**Kick-off: guided pneumatic cylinder, bore 50, stroke 50**

Builders of handling machines want one unit that lifts, pushes and stops work without letting the tooling turn. Today they pair a cylinder with a separate guide and align the two themselves. We will sell about 1,500 a year.

**Performance**
- Double acting, on filtered air at 1 to 8 bar; proof pressure 12 bar.
- Lifts 63 kg vertically at 6.3 bar, arriving at up to 136 mm/s. With up to 1.6 kg it runs at 600 mm/s.
- Takes 200 N sideways at the tooling face at full stroke, and still travels at 1 bar under that load without payload.
- Two shifts, ten double strokes a minute, indoors in light dust.

**Limits**
- Retracted, everything fits in 170 x 75 x 155 mm, the last along the stroke.
- At most 4 kg.

**Interfaces, fixed by customers' machines**
- G1/4 connections for 12 mm ISO 1179 studs, usable from a wide or a narrow side.
- Wide faces: four fixings on 63 x 48 mm, for M8 bolts right through or M10 from one face. One wide face also takes T-nuts of 8 mm framing, 93 mm apart.
- Rear: four M8 on 133.5 x 35 mm. One narrow side: four M8 on 48 x 30 mm.
- Tooling: four M8 on 133.5 x 40 mm, and four M8 bolts right through on 53 x 40 mm.
- Standard 6 mm T-slot magnetic proximity switches must detect both end positions.

Directional valves, throttles, emergency dump and load-holding valves belong to the machine.

**Cost and supply**
Works cost should stay under €150. We are a medium-sized pneumatics maker with machining, grinding, moulding and assembly. Regular suppliers cover castings, forgings, pressings, sintered parts, profiles, heat treatment, plating and catalogue components.

## Design

**What the load asks for**

A 50 mm piston has 1,963 mm² of area, so 6.3 bar gives 1,237 N outward and 8 bar gives 1,571 N. The 63 kg load weighs 618 N and I expect the slide to weigh about 16 N. That leaves some 600 N for friction and acceleration. A 16 mm piston rod cuts the return force to 1,110 N at 6.3 bar, still well above the 634 N of load and slide.

The side load is the harder case. The separate guide that customers use today, with 60 mm of bearing stacked in front of a 96 mm cylinder, a gap and a plate, would be about 180 mm long. The limit is 155 mm. So the guides go beside the piston, in the same body, and a plate ties all three rods together, which keeps the tooling from turning.

**Guides that fit in the length**

At full stroke the tooling face is 73.5 mm above the body. I put two 30 mm bearings on each guide rod, end to end from the front face, so their middles are 30 mm apart. The side load acts 88.5 mm above the upper middle. Each rod takes 100 N, so the lower bearing sees 100 x 88.5 / 30 = 295 N and the upper one 395 N.

Bearings at opposite ends of the body would cut the 395 N to about 234 N. But the rods would have to be 31.5 mm longer to stay in the rear bearing, which makes the unit 169.5 mm long. I accept the higher load.

Plain bushes would be cheaper. The four bearing loads add up to 1,380 N, and at a friction coefficient of 0.15 they would drag with 207 N. At 1 bar the piston gives only 196 N, so the slide would stall. I choose bought linear ball bushings, 20 x 28 x 30. They need hard rods: 100Cr6, induction hardened and centreless ground.

Bending stress is only 8,850 Nmm / 785 mm³ = 11 MPa, so strength doesn't set the 20 mm diameter. Stiffness does: a 12 mm rod would bend 7.7 times as far. The larger rod also has room for an M10 thread. Each is 127 mm long; at full stroke its end is 64.5 mm below the front face, so all 60 mm of bearing stays filled.

**One body, many holes**

The fixings 63 mm apart must pass between the piston bore and the guides. With the guides 104 mm apart there is 13 mm of metal there, and an 8.5 mm hole leaves 2.25 mm on each side. At 12 bar the hoop stress is about 1.2 x 50 / (2 x 2.25) = 13 MPa. The 8.5 mm hole is both the M10 tapping size and clearance for M8, so one hole serves both fixings.

I shift the guides 4.5 mm away from the port face. On the centreline, only 2 mm would separate the bottom of a port from a bushing's seat; the shift makes it 6.5 mm. The price is a small couple: 618 N x 4.5 mm adds about 46 N to each bushing.

The grooves, T-slots and channels all run along the stroke, so the body is an extrusion in 6063-T6. Milling them from solid would cost machine time on every unit, and die-casting tools are hard to repay at 1,500 a year. The piston void leaves the die at 47 mm, which leaves 1.5 mm a side for boring and honing. Anodising finishes it.

Each chamber has two G1/4 ports, one in the wide face and one in the narrow side. A single 4.5 mm drilling joins both to the end of the bore. The unused side ports get plugs. At 600 mm/s the air in that drilling moves at 0.6 x 1,963 / 15.9 = 74 m/s. Hoses stay on the fixed body, and there are no cables of our own.

**Closing the ends without screws**

Bolted covers would need tapped holes and screws at both ends. A 52 mm circlip in a groove needs neither, which helps the cost. The cover's O-ring seals on a 51.2 mm bore. At 12 bar it pushes with 2,059 mm² x 1.2 = 2,470 N, which loads the groove's land to about 5.7 MPa in shear.

The bore steps from 52 to 51.2 to 50 mm, with 20° ramps. The cover's O-ring, at 51.8 mm, passes the circlip groove untouched, and the piston's lips, at 50.6 mm, pass the air passage untouched. Both covers are turned from 6061. The front one also carries the rod seal with its wiper and a lined bush.

**Piston and stops**

The switches need a magnet. Two identical turned aluminium halves enclose a ring magnet and carry a guide band and two cup seals. An M10 nut clamps them to the stainless 303 piston rod. The return pull of 1,410 N at 8 bar puts 30 MPa in the rod's 7.7 mm thread relief, before tightening load.

At 136 mm/s, 63 kg and the 1.65 kg slide carry 0.6 J; 1.6 kg at 600 mm/s carries nearly the same. Air cushions of, say, 15 mm at each end would lengthen the body to 126 mm and add seals and needle valves. I use moulded polyurethane rings that stand 1 mm proud of the piston instead. The body length then adds up: 13 mm of cover, 20 mm of piston with rings, 50 mm of travel and 13 mm of cover make 96 mm.

**Three rods in one plate**

Three tight seats would fight each other. The guide rods are piloted in 20.1 mm seats, while the piston rod has 16.5 mm and finds its own place before its screw is tightened.

The plate is 146 x 53 x 15 mm in S235. With 1,571 N carried at the outer threads, each half bends about 0.025 mm, holes ignored. Aluminium would bend three times as far, or need nearly 22 mm of thickness. Flat bar, milled and zinc plated, suits the cost, though the steel makes the slide heavier.

**Assembly and service**

The ball bushings go in first, then the rear cover and its circlip. The assembled piston follows from the front, then the front cover and circlip. Each guide rod slides in alone, onto a hexagon key that holds it while its screw is tightened, so the bushings set the pitch. Plate, screws and plugs finish the job. For new piston and rod seals, the plate and front circlip come off, and the piston draws out forwards.

**Check against the brief**

- Stroke and lift: met by calculation; 50 mm, and 1,237 N against 634 N of weight. Seal friction is to be tested.
- Speeds: to be tested. Both cases rest on a ring absorbing 0.6 J. More than 0.5 mm of squeeze would carry the piston's lips onto the bore's ramp. A 12 mm stud in a wide-face port also covers part of the air passage and leaves 2.75 mm of its 4.5 mm height. The squeeze from impact and thrust, and the flow past the stud, have to be worked out before release.
- Side load, travel at 1 bar and duty: to be tested. With the side load, the worst bushing sees about 440 N under payload. When the piston pushes with 1,571 N it sees about 510 N, as 1,571 x 4.5 / 60 adds 118 N. Both are to be set against the supplier's rating. The duty is about 240 km a year.
- 8 bar working and 12 bar proof: to be tested. The calculated stresses are low but leave out the nut's tightening and the impact at the stops. Every unit gets a leak test at 12 bar. The body is only 1.06 mm thick between the circlip groove and a switch groove, and the circlip's land is 2.5 mm, not DIN 472's 4.5 mm. Land and rod relief must first be recalculated with these loads.
- Size: met, 151.5 x 64 x 138 mm with plugs, against 170 x 75 x 155 mm.
- Mass: met on an estimate of 3.3 kg, against 4 kg.
- Ports, fixings and T-nuts: met at the brief's spacings, with 12 mm of full port thread, but two points stay open. Bolts through the plate need low heads underneath. A standard M8 socket head, 8 mm high, leaves 0.5 mm to the retracted body, which a squeezed ring can use up. Either the gap grows, for which 17 mm of length is free, or the buyer must agree to low heads. For rear mounting the machine needs clearance holes, because the guide rods stand out 18.5 mm when retracted; the buyer must be asked whether it has them.
- Switches: grooves and magnet are there; switching is to be tested.
- Dust: the wiper and the bushings' seals face it; to be tested.
- Cost: not costed, so staying under €150 isn't shown until parts and work are priced. The extrusion, circlips, flat-bar plate, identical piston halves and catalogue bearings serve it.

There is no brake. A lifted load drops when the air is vented unless the machine has a pilot-operated check valve at the lower chamber.

design.py (build123d, millimetres) builds the pieces and their assembly, and ends with product, the parts list, where each made piece names the folder of its shop programs. Its other words: bodies: what moves as one, the first standing still; joins: how the copies of a body hold; joints: a tree, each at 0 in the pose drawn; flexible: thin and springy; stops: copies that meet at the end of a range; order: each copy with the way it comes from, and how far; show: about six seconds of the product at work; stands: false if it is held, hung or bolted down; mounted: what a wall, door or bench holds; carries: the load of its use; yearly: how many are made in a year; spec: the ratings, loads, sizes and flows of such a product; drives: what moves each axis; tools: tool points with their payload.

FILE: design.py
"""Guided pneumatic cylinder: bore 50, stroke 50, 8 bar, with ball-bushing guides."""

from math import cos, pi, radians, sin, sqrt, tan

from build123d import *


# Rating
BORE = 50
STROKE = 50
WORKING_BAR = 6.3
HIGHEST_BAR = 8
PROOF_BAR = 12

# Threads: major diameter, pitch, tapping drill
M8 = (8, 1.25, 6.8)
M10 = (10, 1.5, 8.5)
G14 = (13.157, 1.337, 11.8)  # G1/4, ISO 228-1
TAP_LEAD, BOTTOMING_LEAD = 2.5, 1.5  # pitches of unfinished thread at a tap's tip; every thread length below is full thread
DRILL_POINT = 140
MOUTH = 0.2  # countersink beyond a hole's diameter, a side
LEAD_IN = 0.5
EDGE = 0.3
REAM_STOCK = 0.2

# Body: the extruded profile
BODY_W, BODY_T, BODY_L = 148, 64, 96
RIB_Y = 31.5  # the middle of both wide faces lies under the mounting faces
CHANNEL_Y = 24
RIB_TIP_X, RIB_ROOT_X = 19.3, 21
PORT_BLOCK_X = 40.5
RAMP_ROOT_X, RAMP_TIP_X = 43, 50.5
RELIEF_X = 23
PAD_X, PAD_STEP = 56, 0.2  # the slot face bears on the pads beside its T-slots
SENSOR_X = 13.75  # grooves for 6 mm T-slot proximity switches
SENSOR_MOUTH, SENSOR_W, SENSOR_DEPTH, SENSOR_LIP = 5.2, 7, 5, 1.4
TSLOT_X = 46.5  # slots for the T-nuts of 8 mm aluminium framing
TSLOT_MOUTH, TSLOT_W, TSLOT_DEPTH, TSLOT_LIP, TSLOT_WALL = 8.4, 17, 9, 2.2, 4.8
NOTCH_W, NOTCH_DEPTH, NOTCH_FLOOR = 7, 2.2, 2.6
NOTCH_BACK_Y, NOTCH_FRONT_Y = 15.3, -14
BORE_VOID_D = 47  # cleans up with the die's mandrel 1 mm off centre

# Body: bores
GUIDE_X, GUIDE_Y = 52, 4.5
GUIDE_LAND_D, GUIDE_LAND_L = 25, 3
SEAT_D = 52
SEAT_DEPTH = 5.5
END_BORE_D, END_BORE_DEPTH = 51.2, 15.3  # takes the cover's rim and the passage's mouth, and is wider than the piston seals' lips
SEAL_RAMP = 20  # degrees, from the seat to the end bore and from there to the piston bore
CLIP_LAND = 2.5
CLIP_GROOVE_D, CLIP_GROOVE_W = 55, 2.15  # DIN 472, 52 x 2

# Body: ports and air passages
PORT_FROM_END = 13
FACE_PORT_X, SIDE_PORT_Y = -50.5, -23
PORT_THREAD_L, PORT_DEPTH = 12, 16  # for the 12 mm studs of ISO 1179
PASSAGE_D, PASSAGE_Y, PASSAGE_L = 4.5, -19.5, 60
VENT_D, VENT_Z = 4, 4.5

# Body: mounting holes
MOUNT_X, MOUNT_FROM_FRONT, MOUNT_PITCH = 31.5, 22.5, 48
MOUNT_THREAD_L = 20
CORNER_X = 66.75
REAR_THREAD_YS = (24, -11)
REAR_THREAD_L, REAR_DRILL_L = 14, 20
SIDE_FROM_FRONT, SIDE_PITCH, SIDE_DRILL_L = 15, 30, 23
SIDE_THREAD_Y, SIDE_THREAD_L = 24, 14
DOWEL_D, DOWEL_L, REAR_DOWEL_X = 5, 4, 33  # H7, for ISO 2338 pins

# Plate
PLATE_W, PLATE_B, PLATE_T, PLATE_R = 146, 53, 15, 3
PLATE_GAP = 8.5
PLATE_ROW_Y, PLATE_INNER_X = 20, 26.5
PLATE_HOLE_D = 8.5
PLATE_DOWEL_D = 4  # H7, for ISO 2338 pins
RECESS_D, HEAD_SINK = 20, 0.5
SCREW_HOLE_D = 11
GUIDE_SEAT_D, GUIDE_SEAT_DEPTH = 20.1, 4
PISTON_SEAT_D, PISTON_SEAT_DEPTH = 16.5, 1

# Rods
GUIDE_D, GUIDE_OUT, GUIDE_CHAMFER = 20, 18.5, 1
SOCKET_AF, SOCKET_PILOT_D, SOCKET_MOUTH_D = 10, 10.2, 12
SOCKET_L, SOCKET_DRILL_L = 8, 11
GUIDE_RELIEF_D, GUIDE_RELIEF_L = 10.5, 7  # takes the screw's plain neck, so the screw can't jam before it clamps
GUIDE_THREAD_DEPTH, GUIDE_DRILL_L = 22, 29
ROD_THREAD_L, ROD_DRILL_L = 20, 27
ROD_D = 16
PLAY = 0.04  # of a running fit; it comes off the piston rod, but the ball bushings are sold with theirs
ROD_NOSE_L, ROD_NOSE_ANGLE = 1.5, 20  # leads the rod through its seal
FLATS_AF, FLATS_L, FLATS_RAMP = 13.9, 6, 30
SPIGOT_D, SPIGOT_L, SPIGOT_ROOT = 11, 9, 0.4
STUD_END, STUD_CHAMFER = 22, 1
STUD_RELIEF_D, STUD_RELIEF_W, STUD_RELIEF_RAMP = 7.7, 3, 30  # the thread runs out into it, so the nut can't jam before it clamps

# Covers
BOSS_D, BOSS_CHAMFER, BOSS_ROOT = 35, 1, 0.8
BOSS_SINK = 0.2  # keeps the boss under the mounting face
FLANGE_D, FLANGE_L, FLANGE_EDGE = SEAT_D - 0.3, 1.3, 0.1  # free in its seat: it only bears on the circlip
RIM_D, RIM_DEPTH = END_BORE_D - 0.1, 10.7  # the cover's one pilot
STOP_D, STOP_DEPTH = 44, 13
COVER_GROOVE_D, COVER_GROOVE_W, COVER_GROOVE_Z = 48.8, 2.1, 8.3
POCKET_D, POCKET_FLOOR = 26, 4.5  # room for the piston nut
WIPER_D = 17
NECK_D, NECK_DEPTH = 23, 17
ROD_SEAL_D, ROD_SEAL_W, ROD_SEAL_DEPTH, ROD_LAND_D = 22, 4.5, 1.5, 16.5
BUSH_D, BUSH_WALL, BUSH_L = 18, 1, 10  # ISO 3547

# Piston
HALF_L, HALF_D, HALF_LIP_D = 9, 49.4, 47
MAGNET_D, MAGNET_BORE, MAGNET_T = 44, 24, 3
MAGNET_PLAY = 0.2  # the nut clamps the hubs, never the magnet
HUB_D, HUB_L, WELL_D = MAGNET_BORE - 0.2, 5, 25
BAND_W, BAND_T, BAND_GAP, BAND_PLAY = 3, 1.5, 1.5, 0.1
COLLAR_D, COLLAR_BORE = BORE - 2 * BAND_T - BAND_PLAY, MAGNET_D + 0.6  # h8; it carries the guide band clear of the magnet
CUP_D, CUP_W, CUP_FROM = 43, 3.5, 2.6
GLAND = 1.5  # the V for the spigot's O-ring
BUMPER_D, BUMPER_BORE, BUMPER_T, BUMPER_PROUD = 36, 26, 3, 1
UNDERCUT_D, UNDERCUT_W = 38, 1
BUMPER_FLANGE_D, BUMPER_FLANGE_T, BUMPER_PLAY = 37.6, 0.8, 0.2
AIR_SLOTS, AIR_SLOT_W, AIR_SLOT_DEPTH = 3, 4, 0.8

# Bought parts
BUSHING_D = 28
BUSHING_L = 30
PRESS = 0.05  # oversize of the bushings and the bush as sold, over their H7 seats
SQUEEZE, HEEL_GAP = 0.3, 0.2  # of a cup seal's lips and heel, a side
PISTON_SEAL_H, ROD_SEAL_H, WIPER_H = 3.25, 4, 1
CLIP_T, CLIP_BORE, CLIP_OFFSET, CLIP_BACK_R, CLIP_LUG_R = 2, 48.2, 0.8, 22.7, 21.9
CLIP_EYE_D, CLIP_EYE_R = 2.5, 24.3
CLIP_GAP, CLIP_EYE, CLIP_LUG, CLIP_BACK, CLIP_RUN_OUT = 14.5, 25, 36.5, 30, 8  # degrees to each side
PLUG_D, PLUG_HEAD, PLUG_AF = 18, 3.5, 6
PLUG_L = 8  # short enough to leave the passage open when it is moved to a face port
PLUG_SOCKET, PLUG_GROOVE_D, PLUG_GROOVE = 7, 17, 1.15
HEAD_D, CAP_AF, LOW_AF = 16, 8, 7
CAP_HEAD, CAP_L, CAP_SOCKET, CAP_PILOT = 6.5, 25, 4.4, (6, 9)  # DIN 6912
CAP_NECK = 11  # the most that is allowed for from the head to full thread
LOW_HEAD, LOW_L, LOW_SOCKET = 6, 25, 4.5  # DIN 7984
SOCKET_FLARE = 1.2  # the countersink of a screw's or plug's socket, over its size across flats
WASHER_D, WASHER_BORE, WASHER_T, NUT_AF, NUT_T = 20, 10.5, 2, 16, 8.4
CORD, PLUG_RING_D, COVER_RING_D = 1.5, 13.5, 48.5

# How far the circlips and the hexagons are turned
REAR_CLIP_TURN, FRONT_CLIP_TURN = -49, 100
SOCKET_TURNS, CAP_TURNS, LOW_TURN, FLATS_TURN = (-16, 0), (-28, 5), 8, 62

# Heights, retracted
REAR_Z = GUIDE_OUT
FRONT_Z = REAR_Z + BODY_L
PLATE_Z = FRONT_Z + PLATE_GAP
TOP_Z = PLATE_Z + PLATE_T
PISTON_Z = REAR_Z + STOP_DEPTH + BUMPER_PROUD + HALF_L
SHOULDER_Z = PISTON_Z + HUB_L
GUIDE_L = PLATE_Z + GUIDE_SEAT_DEPTH
ROD_L = PLATE_Z + PISTON_SEAT_DEPTH - SHOULDER_Z
BOSS_L = CLIP_LAND + CLIP_T
FLANGE_DEPTH = BOSS_L + FLANGE_L
MAGNET_SEAT = (MAGNET_T + MAGNET_PLAY) / 2
BUMPER_SEAT = HALF_L + BUMPER_PROUD - BUMPER_T

# Hole patterns, each in its piece's coordinates
GUIDES = [(side * GUIDE_X, GUIDE_Y) for side in (-1, 1)]
PORT_ZS = (PORT_FROM_END, BODY_L - PORT_FROM_END)
MOUNT_ZS = (BODY_L - MOUNT_FROM_FRONT - MOUNT_PITCH, BODY_L - MOUNT_FROM_FRONT)
MOUNTS = [(side * MOUNT_X, z) for side in (-1, 1) for z in MOUNT_ZS]
SLOT_DOWELS = [(side * MOUNT_X, sum(MOUNT_ZS) / 2) for side in (-1, 1)]
REAR_THREADS = [(side * CORNER_X, y) for side in (-1, 1) for y in REAR_THREAD_YS]
REAR_DOWELS = [(side * REAR_DOWEL_X, 0) for side in (-1, 1)]
SIDE_THREADS = [(side * SIDE_THREAD_Y, BODY_L - SIDE_FROM_FRONT - k * SIDE_PITCH) for side in (-1, 1) for k in (0, 1)]
PLATE_THREADS = [(i * CORNER_X, j * PLATE_ROW_Y) for i in (-1, 1) for j in (-1, 1)]
PLATE_HOLES = [(i * PLATE_INNER_X, j * PLATE_ROW_Y) for i in (-1, 1) for j in (-1, 1)]
PLATE_DOWELS = [(side * PLATE_INNER_X, 0) for side in (-1, 1)]
PLATE_GUIDES = [(side * GUIDE_X, 0) for side in (-1, 1)]
PLATE_PISTON = (0, -GUIDE_Y)


def point_length(d, angle=DRILL_POINT):
    return d / 2 / tan(radians(angle / 2))


def ramp_length(wide, narrow, angle=SEAL_RAMP):
    """Of the slope between two diameters."""
    return (wide - narrow) / 2 / tan(radians(angle))


def tap_depth(thread, length):
    """How far the tap's tip goes for this length of full thread. The ports take a bottoming tap."""
    return round(length + (BOTTOMING_LEAD if thread == G14 else TAP_LEAD) * thread[1], 1)


def half_section(*corners):
    """Half the section of a round piece, from corners (diameter, z)."""
    with BuildSketch(Plane.XZ) as section:
        with BuildLine():
            Polyline([(d / 2, z) for d, z in corners], close=True)
        make_face()
    return section.sketch


def hole(*steps, mouth=MOUTH, flat=False):
    """A stepped hole, from (diameter, depth) pairs, that goes down from z = 0. It has a countersink and the drill's point."""
    first, (last, bottom) = steps[0][0], steps[-1]
    corners, top = [(0, 0)] + [(first + 2 * mouth, 0)] * bool(mouth), mouth
    for d, depth in steps:
        corners += [(d, -top), (d, -depth)]
        top = depth
    with BuildPart() as cutter:
        revolve(half_section(*corners, (0, -bottom - (0 if flat else point_length(last)))), Axis.Z)
    return cutter.part


def tapped_hole(thread, length, drilled, flat=False):
    return hole((thread[0], tap_depth(thread, length)), (thread[2], drilled), flat=flat)


def dowel_hole():
    return hole((DOWEL_D, DOWEL_L), (DOWEL_D - REAM_STOCK, DOWEL_L + 1))


def hex_socket(key, depth):
    """The countersunk socket of a screw or plug; it goes down from z = 0."""
    mouth = SOCKET_FLARE * key
    with BuildPart() as cutter:
        with BuildSketch():
            RegularPolygon(key / 2, 6, major_radius=False)
        extrude(amount=-depth)
        revolve(half_section((0, 0), (mouth, 0), (0, -point_length(mouth, 120))), Axis.Z)
    return cutter.part


def facing(way, points):
    """Places on a face that looks this way."""
    return [Plane(origin=point, z_dir=way).location for point in points]


def sensor_groove(x, side):
    """Corners (x, y, radius) of a sensor groove in the label face (side -1) or the slot face (side 1)."""
    half = [(SENSOR_MOUTH, 0, 0.4), (SENSOR_MOUTH, SENSOR_LIP, 0.4), (SENSOR_W, SENSOR_LIP, 0.4), (SENSOR_W, SENSOR_DEPTH, 0.5)]
    return [(x + hand * side * w / 2, side * (RIB_Y - depth), r) for hand in (1, -1) for w, depth, r in half[::hand]]


def t_slot(x):
    half = [(TSLOT_MOUTH, 0, 0.8), (TSLOT_MOUTH, TSLOT_LIP, 0.4), (TSLOT_W, TSLOT_LIP, 0.6), (TSLOT_W, TSLOT_WALL, 1), (TSLOT_MOUTH, TSLOT_DEPTH, 1)]
    return [(x + hand * w / 2, BODY_T / 2 - depth, r) for hand in (1, -1) for w, depth, r in half[::hand]]


def vee_notch(y):
    return [(BODY_W / 2, y - NOTCH_W / 2, 1), (BODY_W / 2 - NOTCH_DEPTH, y, 1.5), (BODY_W / 2, y + NOTCH_W / 2, 1)]


def body_corners():
    """The extrusion's outline, anticlockwise, as (x, y, radius)."""
    x, y = BODY_W / 2, BODY_T / 2
    label_face = [(-x, -y, 0.8), (-PORT_BLOCK_X, -y, 0.5), (-PORT_BLOCK_X, -CHANNEL_Y, 1), (-RIB_ROOT_X, -CHANNEL_Y, 2), (-RIB_TIP_X, -RIB_Y, 0.5),
                  *sensor_groove(-SENSOR_X, -1), *sensor_groove(SENSOR_X, -1),
                  (RIB_TIP_X, -RIB_Y, 0.5), (RIB_ROOT_X, -CHANNEL_Y, 2), (RAMP_ROOT_X, -CHANNEL_Y, 4), (RAMP_TIP_X, -y, 4)]
    mounting_side = [(x, -y, 2.5), *vee_notch(NOTCH_FRONT_Y), *vee_notch(NOTCH_BACK_Y)]
    step = y - RIB_Y
    shoulder = [(x, y - PAD_STEP, 1), (PAD_X + step, y - PAD_STEP, 0.5), (PAD_X, y, 0.5)]
    slot_face = [*shoulder, *t_slot(TSLOT_X), (RELIEF_X + step, y, 0.5), (RELIEF_X, RIB_Y, 0.5),
                 *sensor_groove(SENSOR_X, 1), *sensor_groove(-SENSOR_X, 1),
                 (-RELIEF_X, RIB_Y, 0.5), (-RELIEF_X - step, y, 0.5), *t_slot(-TSLOT_X), *[(-u, v, r) for u, v, r in reversed(shoulder)]]
    port_side = [(-x, NOTCH_BACK_Y + NOTCH_W / 2, 0.5), (NOTCH_DEPTH - x, NOTCH_BACK_Y + NOTCH_FLOOR / 2, 1.5),
                 (NOTCH_DEPTH - x, NOTCH_BACK_Y - NOTCH_FLOOR / 2, 1.5), (-x, NOTCH_BACK_Y - NOTCH_W / 2, 0.5)]
    return label_face + mounting_side + slot_face + port_side


def body_profile():
    """The section as it leaves the die, with its three voids."""
    corners = body_corners()
    with BuildSketch() as profile:
        with BuildLine():
            Polyline([(x, y) for x, y, _ in corners], close=True)
        make_face()
        for radius in sorted({r for _, _, r in corners}):
            fillet([profile.vertices().sort_by_distance((x, y, 0))[0] for x, y, r in corners if r == radius], radius)
        Circle(BORE_VOID_D / 2, mode=Mode.SUBTRACT)
        with Locations(GUIDES):
            Circle(GUIDE_LAND_D / 2, mode=Mode.SUBTRACT)
    return profile.sketch


def make_body():
    """The origin is on the piston's axis, in the rear face."""
    x, y = BODY_W / 2, BODY_T / 2
    groove_end = CLIP_LAND + CLIP_GROOVE_W
    seat = [(0, 0), (SEAT_D + 2 * EDGE, 0), (SEAT_D, EDGE), (SEAT_D, CLIP_LAND), (CLIP_GROOVE_D, CLIP_LAND), (CLIP_GROOVE_D, groove_end),
            (SEAT_D, groove_end), (SEAT_D, SEAT_DEPTH), (END_BORE_D, SEAT_DEPTH + ramp_length(SEAT_D, END_BORE_D)),
            (END_BORE_D, END_BORE_DEPTH), (BORE, END_BORE_DEPTH + ramp_length(END_BORE_D, BORE))]
    with BuildPart() as body:
        extrude(body_profile(), BODY_L)
        # Piston bore; at each end a circlip groove, a cover seat and an end bore, with a ramp for the seals at each step
        revolve(half_section(*seat, *[(d, BODY_L - z) for d, z in reversed(seat)]), Axis.Z, mode=Mode.SUBTRACT)
        # Bushing seats from the front, reliefs from the rear
        with Locations([(*at, BODY_L) for at in GUIDES]):
            add(hole((BUSHING_D, 2 * BUSHING_L), mouth=EDGE, flat=True), mode=Mode.SUBTRACT)
        with Locations(facing((0, 0, -1), GUIDES)):
            add(hole((BUSHING_D, BODY_L - 2 * BUSHING_L - GUIDE_LAND_L), mouth=EDGE, flat=True), mode=Mode.SUBTRACT)
        # Rear mounting
        with Locations(facing((0, 0, -1), REAR_THREADS)):
            add(tapped_hole(M8, REAR_THREAD_L, REAR_DRILL_L), mode=Mode.SUBTRACT)
        with Locations(facing((0, 0, -1), REAR_DOWELS)):
            add(dowel_hole(), mode=Mode.SUBTRACT)
        # Through holes, tapped from the slot face
        with Locations(facing((0, -1, 0), [(at, -CHANNEL_Y, z) for at, z in MOUNTS])):
            add(hole((M10[2], BODY_T), mouth=LEAD_IN), mode=Mode.SUBTRACT)
        with Locations(facing((0, 1, 0), [(at, y, z) for at, z in MOUNTS])):
            add(hole((M10[0], tap_depth(M10, MOUNT_THREAD_L)), flat=True), mode=Mode.SUBTRACT)
        with Locations(facing((0, 1, 0), [(at, y, z) for at, z in SLOT_DOWELS])):
            add(dowel_hole(), mode=Mode.SUBTRACT)
        # Side mounting; the drill points of the back pair open into the T-slot
        with Locations(facing((1, 0, 0), [(x, at, z) for at, z in SIDE_THREADS])):
            add(tapped_hole(M8, SIDE_THREAD_L, SIDE_DRILL_L), mode=Mode.SUBTRACT)
        # G1/4 ports, and the passages that join them to the end bores
        with Locations(facing((0, -1, 0), [(FACE_PORT_X, -y, z) for z in PORT_ZS]) + facing((-1, 0, 0), [(-x, SIDE_PORT_Y, z) for z in PORT_ZS])):
            add(tapped_hole(G14, PORT_THREAD_L, PORT_DEPTH, flat=True), mode=Mode.SUBTRACT)
        with Locations(facing((-1, 0, 0), [(-x, PASSAGE_Y, z) for z in PORT_ZS])):
            add(hole((PASSAGE_D, PASSAGE_L), mouth=0), mode=Mode.SUBTRACT)
        # Vents of the guide bores
        for side in (-1, 1):
            with Locations(facing((side, 0, 0), [(side * x, GUIDE_Y, VENT_Z)])):
                add(hole((VENT_D, x - GUIDE_X), mouth=0), mode=Mode.SUBTRACT)
    return body.part


def make_plate():
    """The origin is midway between the guide rods, in the underside."""
    with BuildPart() as plate:
        with BuildSketch():
            RectangleRounded(PLATE_W, PLATE_B, PLATE_R)
        extrude(amount=PLATE_T)
        chamfer(plate.edges().filter_by(Plane.XY), EDGE)
        # Screw recesses
        for points, head in ((PLATE_GUIDES, CAP_HEAD), ([PLATE_PISTON], LOW_HEAD)):
            with Locations([(*at, PLATE_T) for at in points]):
                add(hole((RECESS_D, head + HEAD_SINK), (SCREW_HOLE_D, PLATE_T), mouth=EDGE), mode=Mode.SUBTRACT)
        # Holes for the customer's tooling, countersunk on both sides
        for points, d in ((PLATE_THREADS, M8[0]), (PLATE_HOLES, PLATE_HOLE_D), (PLATE_DOWELS, PLATE_DOWEL_D)):
            with Locations([(*at, PLATE_T) for at in points] + facing((0, 0, -1), points)):
                add(hole((d, PLATE_T / 2 + 1), flat=True), mode=Mode.SUBTRACT)
        # Seats: the guide rods are piloted, the piston rod finds its own place
        with Locations(facing((0, 0, -1), PLATE_GUIDES)):
            add(hole((GUIDE_SEAT_D, GUIDE_SEAT_DEPTH), mouth=LEAD_IN, flat=True), mode=Mode.SUBTRACT)
        with Locations(facing((0, 0, -1), [PLATE_PISTON])):
            add(hole((PISTON_SEAT_D, PISTON_SEAT_DEPTH), mouth=EDGE, flat=True), mode=Mode.SUBTRACT)
    return plate.part


def make_guide_rod():
    """The origin is in the rear end."""
    with BuildPart() as rod:
        with BuildSketch():
            Circle(GUIDE_D / 2)
        extrude(amount=GUIDE_L)
        chamfer(rod.edges().sort_by(Axis.Z)[0], GUIDE_CHAMFER)
        chamfer(rod.edges().sort_by(Axis.Z)[-1], EDGE)
        with Locations((0, 0, GUIDE_L)):
            add(hole((GUIDE_RELIEF_D, GUIDE_RELIEF_L)), mode=Mode.SUBTRACT)
            add(tapped_hole(M10, GUIDE_THREAD_DEPTH, GUIDE_DRILL_L), mode=Mode.SUBTRACT)
        # Socket for a 10 mm hexagon key, ISO 2936
        with Locations(facing((0, 0, -1), [(0, 0)])):
            add(hole((SOCKET_PILOT_D, SOCKET_DRILL_L), mouth=(SOCKET_MOUTH_D - SOCKET_PILOT_D) / 2), mode=Mode.SUBTRACT)
        with BuildSketch():
            RegularPolygon(SOCKET_AF / 2, 6, major_radius=False)
        extrude(amount=SOCKET_L, mode=Mode.SUBTRACT)
    return rod.part


def make_piston_rod():
    """The origin is in the shoulder that the piston bears on."""
    d, spigot, stud = ROD_D - PLAY, SPIGOT_D - PLAY, M10[0]
    thread_end = -SPIGOT_L - STUD_RELIEF_W
    nose = d - 2 * ROD_NOSE_L * tan(radians(ROD_NOSE_ANGLE))
    with BuildPart() as rod:
        revolve(half_section((0, -STUD_END), (stud - 2 * STUD_CHAMFER, -STUD_END), (stud, STUD_CHAMFER - STUD_END),
                             (stud, thread_end), (STUD_RELIEF_D, thread_end + ramp_length(stud, STUD_RELIEF_D, STUD_RELIEF_RAMP)),
                             (STUD_RELIEF_D, -SPIGOT_L), (stud, -SPIGOT_L), (spigot, LEAD_IN - SPIGOT_L), (spigot, 0),
                             (d - 2 * EDGE, 0), (d, EDGE), (d, ROD_L - ROD_NOSE_L), (nose, ROD_L), (0, ROD_L)), Axis.Z)
        for corner in ((spigot / 2, 0, 0), (STUD_RELIEF_D / 2, 0, -SPIGOT_L)):
            fillet(rod.edges().filter_by(GeomType.CIRCLE).sort_by_distance(corner)[0], SPIGOT_ROOT)
        with Locations((0, 0, ROD_L)):
            add(tapped_hole(M10, ROD_THREAD_L, ROD_DRILL_L), mode=Mode.SUBTRACT)
        # Flats for a 14 mm spanner; they run out in ramps, which the rod seal passes unharmed
        with BuildSketch(Plane.YZ):
            with BuildLine():
                foot = ROD_L - FLATS_L
                Polyline((FLATS_AF / 2, ROD_L), (FLATS_AF / 2, foot), (ROD_D / 2, foot - ramp_length(ROD_D, FLATS_AF, FLATS_RAMP)), (ROD_D / 2, ROD_L), close=True)
            make_face()
            mirror(about=Plane.YZ)
        extrude(amount=ROD_D / 2, both=True, mode=Mode.SUBTRACT)
    return rod.part


def make_piston_half():
    """The origin is in the piston's middle plane."""
    collar, land, cup_end, undercut = MAGNET_PLAY / 2, MAGNET_SEAT, CUP_FROM + CUP_W, BUMPER_SEAT + UNDERCUT_W
    with BuildPart() as half:
        # Hub, magnet pocket, collar for the guide band, land, seal groove and lip
        revolve(half_section((0, 0), (HUB_D - 2 * EDGE, 0), (HUB_D, EDGE), (HUB_D, land), (COLLAR_BORE, land), (COLLAR_BORE, collar),
                             (COLLAR_D - 2 * EDGE, collar), (COLLAR_D, collar + EDGE), (COLLAR_D, land), (HALF_D, land),
                             (HALF_D, CUP_FROM), (CUP_D, CUP_FROM), (CUP_D, cup_end), (HALF_LIP_D, cup_end),
                             (HALF_LIP_D, HALF_L - LEAD_IN), (HALF_LIP_D - 2 * LEAD_IN, HALF_L), (0, HALF_L)), Axis.Z)
        # Gland, bore, well for the nut and the bumper's undercut seat
        revolve(half_section((0, 0), (SPIGOT_D + 2 * GLAND, 0), (SPIGOT_D, GLAND), (SPIGOT_D, HUB_L - LEAD_IN), (SPIGOT_D + 2 * LEAD_IN, HUB_L),
                             (WELL_D, HUB_L), (WELL_D, BUMPER_SEAT), (UNDERCUT_D, BUMPER_SEAT), (UNDERCUT_D, undercut), (BUMPER_D, undercut),
                             (BUMPER_D, HALF_L - EDGE), (BUMPER_D + 2 * EDGE, HALF_L), (0, HALF_L)), Axis.Z, mode=Mode.SUBTRACT)
    return half.part


def cover_blank():
    """What both covers share: boss, flange between the circlip and the seat's ramp, rim that seals in the end bore, and the spigot that stops the piston.
    The origin is in the body's end face."""
    with BuildPart() as cover:
        revolve(half_section((0, BOSS_SINK), (BOSS_D - 2 * BOSS_CHAMFER, BOSS_SINK), (BOSS_D, BOSS_SINK + BOSS_CHAMFER), (BOSS_D, BOSS_L),
                             (FLANGE_D - 2 * FLANGE_EDGE, BOSS_L), (FLANGE_D, BOSS_L + FLANGE_EDGE), (FLANGE_D, FLANGE_DEPTH),
                             (RIM_D, FLANGE_DEPTH + ramp_length(FLANGE_D, RIM_D)), (RIM_D, RIM_DEPTH - EDGE), (RIM_D - 2 * EDGE, RIM_DEPTH),
                             (STOP_D, RIM_DEPTH), (STOP_D, STOP_DEPTH - LEAD_IN), (STOP_D - 2 * LEAD_IN, STOP_DEPTH), (0, STOP_DEPTH)), Axis.Z)
        fillet(cover.edges().filter_by(GeomType.CIRCLE).sort_by_distance((BOSS_D / 2, 0, BOSS_L))[0], BOSS_ROOT)
        with BuildSketch(Plane.XY.offset(COVER_GROOVE_Z)):
            Circle(SEAT_D / 2)
            Circle(COVER_GROOVE_D / 2, mode=Mode.SUBTRACT)
        extrude(amount=COVER_GROOVE_W / 2, both=True, mode=Mode.SUBTRACT)
    return cover.part


def make_rear_cover():
    with BuildPart() as cover:
        add(cover_blank())
        with Locations((0, 0, STOP_DEPTH)):
            add(hole((POCKET_D, STOP_DEPTH - POCKET_FLOOR), mouth=EDGE, flat=True), mode=Mode.SUBTRACT)
    return cover.part


def make_front_cover():
    seal_end, bush_seat = ROD_SEAL_DEPTH + ROD_SEAL_W, NECK_DEPTH - BUSH_L
    with BuildPart() as cover:
        add(cover_blank())
        with BuildSketch(Plane.XY.offset(STOP_DEPTH)):
            Circle(NECK_D / 2)
        extrude(amount=NECK_DEPTH - STOP_DEPTH)
        chamfer(cover.edges().sort_by(Axis.Z)[-1], LEAD_IN)
        # Wiper opening, seal groove, land and bush seat
        revolve(half_section((0, BOSS_SINK), (WIPER_D + 2 * EDGE, BOSS_SINK), (WIPER_D, BOSS_SINK + EDGE), (WIPER_D, ROD_SEAL_DEPTH),
                             (ROD_SEAL_D, ROD_SEAL_DEPTH), (ROD_SEAL_D, seal_end), (ROD_LAND_D, seal_end),
                             (ROD_LAND_D, bush_seat), (BUSH_D, bush_seat), (BUSH_D, NECK_DEPTH - LEAD_IN),
                             (BUSH_D + 2 * LEAD_IN, NECK_DEPTH), (0, NECK_DEPTH)), Axis.Z, mode=Mode.SUBTRACT)
    return cover.part


def make_bumper():
    """The origin is in the face that lies on the piston."""
    with BuildPart() as bumper:
        revolve(half_section((BUMPER_BORE + 2 * EDGE, 0), (BUMPER_FLANGE_D, 0), (BUMPER_FLANGE_D, BUMPER_FLANGE_T),
                             (BUMPER_D - BUMPER_PLAY, BUMPER_FLANGE_T), (BUMPER_D - 2 * EDGE, BUMPER_T), (BUMPER_BORE, BUMPER_T)), Axis.Z)
        # Slots let the air reach the middle of the piston at the end of the stroke
        with BuildSketch(Plane.XY.offset(BUMPER_T)):
            with PolarLocations(BUMPER_D / 2, AIR_SLOTS):
                Rectangle(BUMPER_D / 2, AIR_SLOT_W)
        extrude(amount=-AIR_SLOT_DEPTH, mode=Mode.SUBTRACT)
    return bumper.part


def make_ball_bushing():
    """Drawn shell, cage, balls and sealing lips as one solid, whose bore is the circle inside the balls once it is pressed in"""
    outer, rim, balls = BUSHING_D + PRESS, GUIDE_D + 1, GUIDE_D + PLAY
    end = [(outer, LEAD_IN), (outer - 2 * LEAD_IN, 0), (rim, 0), (rim, 0.8), (balls, 0.8), (balls, 2), (rim + 1, 2), (rim + 1, 4), (balls, 5)]
    with BuildPart() as bushing:
        revolve(half_section(*end, *[(d, BUSHING_L - z) for d, z in reversed(end)]), Axis.Z)
    return bushing.part


def make_rod_bush():
    """As sold. Pressing it in closes its bore to the rod's nominal size, which leaves the running play."""
    outer = BUSH_D + PRESS
    with BuildPart() as bush:
        with BuildSketch():
            Circle(outer / 2)
            Circle(outer / 2 - BUSH_WALL, mode=Mode.SUBTRACT)
        extrude(amount=BUSH_L)
        chamfer(bush.edges().filter_by(GeomType.CIRCLE), EDGE)
    return bush.part


def make_circlip():
    """As it sits in its groove, with the gap toward +x."""
    def polar(r, angle):
        return r * cos(radians(angle)), r * sin(radians(angle))

    def sector(inner, start, end):
        """The ring's width from this radius outward, between two sloping flanks."""
        with BuildSketch() as patch:
            with BuildLine():
                ThreePointArc(polar(inner, start), polar(inner, (start + end) / 2), polar(inner, end))
                outer = ThreePointArc(polar(SEAT_D / 2, start - CLIP_RUN_OUT), polar(SEAT_D / 2, (start + end) / 2), polar(SEAT_D / 2, end + CLIP_RUN_OUT))
                Line(polar(inner, start), outer @ 0)
                Line(polar(inner, end), outer @ 1)
            make_face()
        return patch.sketch

    with BuildPart() as clip:
        with BuildSketch():
            Circle(CLIP_GROOVE_D / 2)
            with Locations((CLIP_OFFSET, 0)):
                Circle(CLIP_BORE / 2, mode=Mode.SUBTRACT)
            add(sector(CLIP_LUG_R, -CLIP_LUG, CLIP_LUG))
            add(sector(CLIP_BACK_R, 180 - CLIP_BACK, 180 + CLIP_BACK))
            Polygon((0, 0), polar(SEAT_D, -CLIP_GAP), polar(SEAT_D, CLIP_GAP), align=None, mode=Mode.SUBTRACT)
            with Locations(polar(CLIP_EYE_R, -CLIP_EYE), polar(CLIP_EYE_R, CLIP_EYE)):
                Circle(CLIP_EYE_D / 2, mode=Mode.SUBTRACT)
        extrude(amount=CLIP_T)
    return clip.part


def make_o_ring(bore, cord):
    with BuildPart() as ring:
        Torus((bore + cord) / 2, cord / 2)
    return ring.part


def cup_section(inner, outer, height, wiper=()):
    """A U-section with its heel on z = 0 and its lips free."""
    heel_in, heel_out, lip = inner + 2 * HEEL_GAP, outer - 2 * HEEL_GAP, height - SQUEEZE
    return half_section((heel_in, 0), *wiper, (heel_out, 0), (heel_out, height / 2), (outer + 2 * SQUEEZE, lip), (outer - 1, height),
                        ((inner + outer) / 2, height / 2), (inner + 1, height), (inner - 2 * SQUEEZE, lip), (heel_in, height / 2))


def make_piston_seal():
    with BuildPart() as seal:
        revolve(cup_section(CUP_D, BORE, PISTON_SEAL_H), Axis.Z)
    return seal.part


def make_rod_seal():
    wiper = [(ROD_D - SQUEEZE, -WIPER_H), (ROD_D + SQUEEZE, -WIPER_H), (WIPER_D - HEEL_GAP, 0)]
    with BuildPart() as seal:
        revolve(cup_section(ROD_D, ROD_SEAL_D, ROD_SEAL_H, wiper), Axis.Z)
    return seal.part


def make_magnet():
    with BuildPart() as magnet:
        with BuildSketch():
            Circle(MAGNET_D / 2)
            Circle(MAGNET_BORE / 2, mode=Mode.SUBTRACT)
        extrude(amount=MAGNET_T / 2, both=True)
    return magnet.part


def make_guide_band():
    with BuildPart() as band:
        with BuildSketch():
            Circle(COLLAR_D / 2 + BAND_T)
            Circle(COLLAR_D / 2, mode=Mode.SUBTRACT)
            with Locations((BORE / 2, 0)):
                Rectangle(BORE - HUB_D, BAND_GAP, mode=Mode.SUBTRACT)
        extrude(amount=BAND_W / 2, both=True)
    return band.part


def make_screw(length, head, key, socket, pilot=None):
    """M10 socket screw with a low head; the origin is under the head. pilot: diameter and depth of the hole that guides the key."""
    with BuildPart() as screw:
        revolve(half_section((0, -length), (M10[0] - 1.2, -length), (M10[0], 0.6 - length), (M10[0], 0), (HEAD_D, 0),
                             (HEAD_D, head - 0.8), (HEAD_D - 1.6, head), (0, head)), Axis.Z)
        with Locations((0, 0, head)):
            add(hex_socket(key, socket), mode=Mode.SUBTRACT)
            if pilot:
                Hole(pilot[0] / 2, pilot[1])
    return screw.part


def make_plug():
    """The origin is under the collar."""
    with BuildPart() as plug:
        revolve(half_section((0, -PLUG_L), (G14[2], -PLUG_L), (G14[0], 0.7 - PLUG_L), (G14[0], PLUG_GROOVE), (PLUG_GROOVE_D, PLUG_GROOVE),
                             (PLUG_GROOVE_D, 0), (PLUG_D, 0), (PLUG_D, PLUG_HEAD), (0, PLUG_HEAD)), Axis.Z)
        fillet(plug.edges().sort_by(Axis.Z)[-1], LEAD_IN)
        with Locations((0, 0, PLUG_HEAD)):
            add(hex_socket(PLUG_AF, PLUG_SOCKET), mode=Mode.SUBTRACT)
    return plug.part


def make_washer():
    with BuildPart() as washer:
        with BuildSketch():
            Circle(WASHER_D / 2)
            Circle(WASHER_BORE / 2, mode=Mode.SUBTRACT)
        extrude(amount=WASHER_T)
    return washer.part


def make_nut():
    with BuildPart() as nut:
        with BuildSketch():
            RegularPolygon(NUT_AF / 2, 6, major_radius=False)
        extrude(amount=NUT_T)
        revolve(half_section((M10[0], 0), (NUT_AF, 0), (NUT_AF + 3, 1.2), (NUT_AF + 3, NUT_T - 1.2), (NUT_AF, NUT_T), (M10[0], NUT_T)), Axis.Z, mode=Mode.INTERSECT)
    return nut.part


def up(z, turn=0, x=0, y=0):
    return Location((x, y, z), (0, 0, turn))


def down(z, turn=0):
    return Location((0, 0, z), (180, 0, -turn))


if __name__ == "__main__":
    guide_rod, piston_half, bumper = make_guide_rod(), make_piston_half(), make_bumper()
    ball_bushing, circlip, piston_seal, plug = make_ball_bushing(), make_circlip(), make_piston_seal(), make_plug()
    cover_ring, plug_ring = make_o_ring(COVER_RING_D, CORD), make_o_ring(PLUG_RING_D, CORD)
    cap_screw = make_screw(CAP_L, CAP_HEAD, CAP_AF, CAP_SOCKET, CAP_PILOT)
    side_ports = [Location((-BODY_W / 2, SIDE_PORT_Y, REAR_Z + z), (0, -90, 0)) for z in PORT_ZS]
    assembly = Compound(children=[
        up(REAR_Z) * make_body(),  # Body-1
        *[up(FRONT_Z - k * BUSHING_L, 0, x, y) * ball_bushing for k in (2, 1) for x, y in GUIDES],  # Ball bushing
        up(REAR_Z) * make_rear_cover(),  # Rear cover-1
        down(FRONT_Z) * make_front_cover(),  # Front cover-1
        up(REAR_Z + COVER_GROOVE_Z) * cover_ring,  # Cover O-ring-1
        down(FRONT_Z - COVER_GROOVE_Z) * cover_ring,  # Cover O-ring-2
        up(REAR_Z + CLIP_LAND, REAR_CLIP_TURN) * circlip,  # Circlip-1
        down(FRONT_Z - CLIP_LAND, FRONT_CLIP_TURN) * circlip,  # Circlip-2
        up(FRONT_Z - NECK_DEPTH) * make_rod_bush(),  # Rod bush-1
        down(FRONT_Z - ROD_SEAL_DEPTH) * make_rod_seal(),  # Rod seal-1
        *[port * plug for port in side_ports],  # Plug
        *[port * up(PLUG_GROOVE / 2) * plug_ring for port in side_ports],  # Plug O-ring
        up(SHOULDER_Z, FLATS_TURN) * make_piston_rod(),  # Piston rod-1
        *[way(PISTON_Z) * piston_half for way in (down, up)],  # Piston half
        *[way(PISTON_Z) * up(CUP_FROM) * piston_seal for way in (down, up)],  # Piston seal
        *[way(PISTON_Z) * up(BUMPER_SEAT) * bumper for way in (down, up)],  # Bumper
        up(PISTON_Z) * make_magnet(),  # Magnet-1
        up(PISTON_Z) * make_guide_band(),  # Guide band-1
        up(PISTON_Z) * make_o_ring(SPIGOT_D, CORD),  # Spigot O-ring-1
        down(PISTON_Z - HUB_L) * make_washer(),  # Washer-1
        down(PISTON_Z - HUB_L - WASHER_T) * make_nut(),  # Piston nut-1
        *[up(0, turn, x, y) * guide_rod for (x, y), turn in zip(GUIDES, SOCKET_TURNS)],  # Guide rod
        up(PLATE_Z, y=GUIDE_Y) * make_plate(),  # Plate-1
        *[up(TOP_Z - HEAD_SINK - CAP_HEAD, turn, x, y) * cap_screw for (x, y), turn in zip(GUIDES, CAP_TURNS)],  # Guide screw
        up(TOP_Z - HEAD_SINK - LOW_HEAD, LOW_TURN) * make_screw(LOW_L, LOW_HEAD, LOW_AF, LOW_SOCKET),  # Piston rod screw-1
    ])


def thread(size, male, start, end):
    return {"male": male, "d": size[0], "pitch": size[1], "from": [0, 0, start], "to": [0, 0, end]}


def thrust(bar):
    return round(bar / 10 * pi * BORE ** 2 / 4)


def arrival_speed(payload_kg):
    """The most, in mm/s, at which the slide may reach a bumper with this load."""
    return int(1000 * sqrt(2 * IMPACT_J / (SLIDE_KG + payload_kg)))


def put(copies, way, travel):
    return {"put": copies, "from": way, "travel": travel}


ABOVE, BELOW, PORT_SIDE = [0, 0, 1], [0, 0, -1], [-1, 0, 0]
IMPACT_J, SLIDE_KG = 0.6, 1.65  # what a bumper takes, and the mass that moves without a load
PAYLOAD_KG = 63  # half the thrust
TOP_SPEED = 600  # mm/s, with up to 1.6 kg
LOADED_SPEED = arrival_speed(PAYLOAD_KG)  # 136 mm/s
PAYLOAD_N = round(9.81 * PAYLOAD_KG)
SIDE_LOAD = 200

product = {
    "name": "Guided pneumatic cylinder, bore 50, stroke 50",
    "yearly": 1500,
    "pieces": {
        "Body": {"folder": "body", "material": "aluminium 6063-T6", "finish": "anodised aluminium"},
        "Plate": {"folder": "plate", "material": "mild steel S235", "finish": "zinc steel"},
        "Guide rod": {"folder": "guide_rod", "material": "bearing steel 100Cr6", "finish": "steel"},
        "Piston rod": {"folder": "piston_rod", "material": "stainless steel 303", "finish": "stainless steel"},
        "Piston half": {"folder": "piston_half", "material": "aluminium 6061-T6", "finish": "aluminium"},
        "Front cover": {"folder": "front_cover", "material": "aluminium 6061-T6", "finish": "anodised aluminium"},
        "Rear cover": {"folder": "rear_cover", "material": "aluminium 6061-T6", "finish": "anodised aluminium"},
        "Bumper": {"folder": "bumper", "material": "TPU", "finish": "#d9c98a plastic"},  # 95 Shore A
        "Ball bushing": {"bought": "linear ball bushing KH2030-PP, 20 x 28 x 30", "material": "bearing steel 100Cr6", "finish": "steel", "grams": 33},
        "Rod bush": {"bought": "wrapped plain bush ISO 3547, 16 x 18 x 10, PTFE lined", "material": "phosphor bronze", "finish": "bronze", "grams": 4},
        "Circlip": {"bought": "internal circlip DIN 472, 52 x 2", "material": "spring steel", "finish": "blackened steel", "grams": 8, "flexible": True},
        "Cover O-ring": {"bought": f"ORING {COVER_RING_D}x{CORD}", "material": "rubber NBR"},
        "Spigot O-ring": {"bought": f"ORING {SPIGOT_D}x{CORD}", "material": "rubber NBR"},
        "Plug O-ring": {"bought": f"ORING {PLUG_RING_D}x{CORD}", "material": "rubber NBR"},
        "Piston seal": {"bought": "pneumatic piston U-cup seal 50 x 43 x 3.25, polyurethane", "material": "TPU", "finish": "#2f7f8f plastic", "grams": 1.5},
        "Rod seal": {"bought": "pneumatic rod U-cup seal with wiper 16 x 22 x 4, polyurethane", "material": "TPU", "finish": "#30383a plastic", "grams": 0.7},
        "Magnet": {"bought": f"ring magnet {MAGNET_D} x {MAGNET_BORE} x {MAGNET_T}, bonded ferrite, axial", "material": "ferrite", "finish": "#3a3532 plastic", "grams": 12},
        "Guide band": {"bought": f"split piston guide ring for bore {BORE}, strip {BAND_W} x {BAND_T}, carbon-filled PTFE", "material": "PTFE", "finish": "black plastic", "grams": 1.4},
        "Plug": {"bought": "collar screw plug G1/4 with hexagon socket, nickel-plated brass", "material": "brass C360", "finish": "nickel", "grams": 13,
                 "threads": [thread(G14, True, 0, -PLUG_L)]},
        "Guide screw": {"bought": f"low-head socket screw DIN 6912 M10 x {CAP_L}", "material": "bolt steel 23MnB4", "finish": "zinc steel", "grams": 21,
                        "threads": [thread(M10, True, -CAP_NECK, -CAP_L)]},
        "Piston rod screw": {"bought": f"low-head socket screw DIN 7984 M10 x {LOW_L}", "material": "bolt steel 23MnB4", "finish": "zinc steel", "grams": 21,
                             "threads": [thread(M10, True, 0, -LOW_L)]},
        "Washer": {"bought": "ISO7089 M10"},
        "Piston nut": {"bought": "ISO4032 M10"},
    },
    "bodies": {
        "frame": ["Body-1"],
        "slide": ["Plate-1", "Guide rod-1", "Guide rod-2", "Guide screw-1", "Guide screw-2", "Piston rod screw-1", "Piston rod-1",
                  "Piston half-1", "Piston half-2", "Piston seal-1", "Piston seal-2", "Bumper-1", "Bumper-2",
                  "Magnet-1", "Guide band-1", "Spigot O-ring-1", "Washer-1", "Piston nut-1"],
    },
    "joins": [
        *[[f"Ball bushing-{k}", "Body-1", "press"] for k in (1, 2, 3, 4)],
        ["Rod bush-1", "Front cover-1", "press"],
        *[[f"Circlip-{k}", "Body-1", "snap"] for k in (1, 2)],
        *[[f"Bumper-{k}", f"Piston half-{k}", "snap"] for k in (1, 2)],
        # Thread-locking compound of medium strength
        *[[f"Guide screw-{k}", f"Guide rod-{k}", "glue"] for k in (1, 2)],
        ["Piston rod screw-1", "Piston rod-1", "glue"],
        ["Piston nut-1", "Piston rod-1", "glue"],
    ],
    "joints": [{"name": "stroke", "type": "slide", "on": "frame", "moves": "slide", "at": [0, 0, FRONT_Z], "axis": ABOVE, "range": [0, STROKE]}],
    "stops": [{"joint": "stroke", "at": 0, "between": ["Bumper-1", "Rear cover-1"]},
              {"joint": "stroke", "at": STROKE, "between": ["Bumper-2", "Front cover-1"]}],
    # Supply: compressed air of 1 to 8 bar from the machine's 5/2 valve. Each port takes a meter-out throttle, set to the arrival speed of the load.
    # The emergency stop is the machine's dump valve. Under a lifted load the lower chamber's port also takes a pilot-operated check valve,
    # which shuts when the supply is dumped and holds the load. These valves are the machine's; the cylinder is sold with open ports.
    # The rear G1/4 port drives the plate out and the front one draws it back. There is no electric part, and so no cable.
    # The ratings are those of the outward stroke; back it gives 1110 N and 1410 N
    "drives": [{"joint": "stroke", "by": ["Body-1", "Piston half-1"], "rated": thrust(WORKING_BAR), "peak": thrust(HIGHEST_BAR), "speed": TOP_SPEED, "brake": False}],
    "tools": [{"on": "Plate-1", "at": [0, GUIDE_Y, TOP_Z], "payload_kg": PAYLOAD_KG, "speed_at_payload": LOADED_SPEED, "impact_joules": IMPACT_J}],
    # The bore, the piston rod and all seals are greased first.
    # O-rings and piston seals are stretched on, the rod seal and the bumpers folded in, and the circlips closed with pliers
    "order": [
        {"put": ["Body-1"]},
        put(["Ball bushing-1", "Ball bushing-2"], ABOVE, 70),
        put(["Ball bushing-3", "Ball bushing-4"], ABOVE, 40),
        {"group": "rear cover", "steps": [{"put": ["Rear cover-1"]}, put(["Cover O-ring-1"], ABOVE, 15)]},
        put(["@rear cover"], BELOW, 25),
        put(["Circlip-1"], BELOW, 15),
        {"group": "rear half", "steps": [{"put": ["Piston half-1"]}, put(["Piston seal-1"], BELOW, 15), put(["Bumper-1"], BELOW, 10)]},
        {"group": "front half", "steps": [{"put": ["Piston half-2"]}, put(["Piston seal-2"], ABOVE, 15), put(["Bumper-2"], ABOVE, 10)]},
        {"group": "piston", "steps": [
            {"put": ["Piston rod-1"]}, put(["@front half"], BELOW, 35), put(["Spigot O-ring-1"], BELOW, 25), put(["Magnet-1"], BELOW, 25),
            put(["Guide band-1"], BELOW, 25), put(["@rear half"], BELOW, 25), put(["Washer-1"], BELOW, 20), put(["Piston nut-1"], BELOW, 20)]},
        put(["@piston"], ABOVE, 100),
        {"group": "front cover", "steps": [
            {"put": ["Front cover-1"]}, put(["Rod bush-1"], BELOW, 15), put(["Rod seal-1"], ABOVE, 15), put(["Cover O-ring-2"], BELOW, 15)]},
        put(["@front cover"], ABOVE, 35),
        put(["Circlip-2"], ABOVE, 20),
        # Each guide rod goes in by itself, down onto the key in the fixture that holds it against its screw; so the bushings set the pitch
        put(["Guide rod-1"], ABOVE, 130),
        put(["Guide rod-2"], ABOVE, 130),
        put(["Plate-1"], ABOVE, 15),
        put(["Guide screw-1", "Guide screw-2"], ABOVE, 40),
        put(["Piston rod screw-1"], ABOVE, 40),
        {"group": "rear plug", "steps": [{"put": ["Plug-1"]}, put(["Plug O-ring-1"], [1, 0, 0], 15)]},
        {"group": "front plug", "steps": [{"put": ["Plug-2"]}, put(["Plug O-ring-2"], [1, 0, 0], 15)]},
        put(["@rear plug"], PORT_SIDE, 20),
        put(["@front plug"], PORT_SIDE, 20),
    ],
    "show": [{"move": {"stroke": STROKE}, "seconds": 1.5}, {"move": {"stroke": 0}, "seconds": 1.5},
             {"move": {"stroke": STROKE}, "seconds": 1.5}, {"move": {"stroke": 0}, "seconds": 1.5}],
    "stands": False,  # it only balances on its rod ends; in use the body is bolted down
    "mounted": ["Body-1"],
    "carries": [{"on": ["Plate-1"], "newtons": PAYLOAD_N}],
    "spec": {
        "size": [BODY_W + PLUG_HEAD, BODY_T, TOP_Z],
        "grams": 3300,
        "mates": [["Body-1", "G1/4"], ["Body-1", "M10"], ["Body-1", "M8"], ["Plate-1", "M8"]],
        "work": [{"drive": "stroke", "by": "fluid", "out": "stroke", "travel": STROKE, "newtons": PAYLOAD_N, "rated": thrust(WORKING_BAR)}],
        "loads": [{"in": "Body-1", "bar": PROOF_BAR},
                  {"joint": "stroke", "newtons": thrust(HIGHEST_BAR)},
                  {"on": "Plate-1", "newtons": SIDE_LOAD, "way": [0, 1, 0], "at": [0, GUIDE_Y, TOP_Z]}],
        "flows": [{"of": "air", "bar": HIGHEST_BAR, "in": [FACE_PORT_X, 2 - BODY_T / 2, REAR_Z + z], "out": [-(BORE + STOP_D) / 4, 0, REAR_Z + z], "bore": 3}
                  for z in PORT_ZS],
    },
}
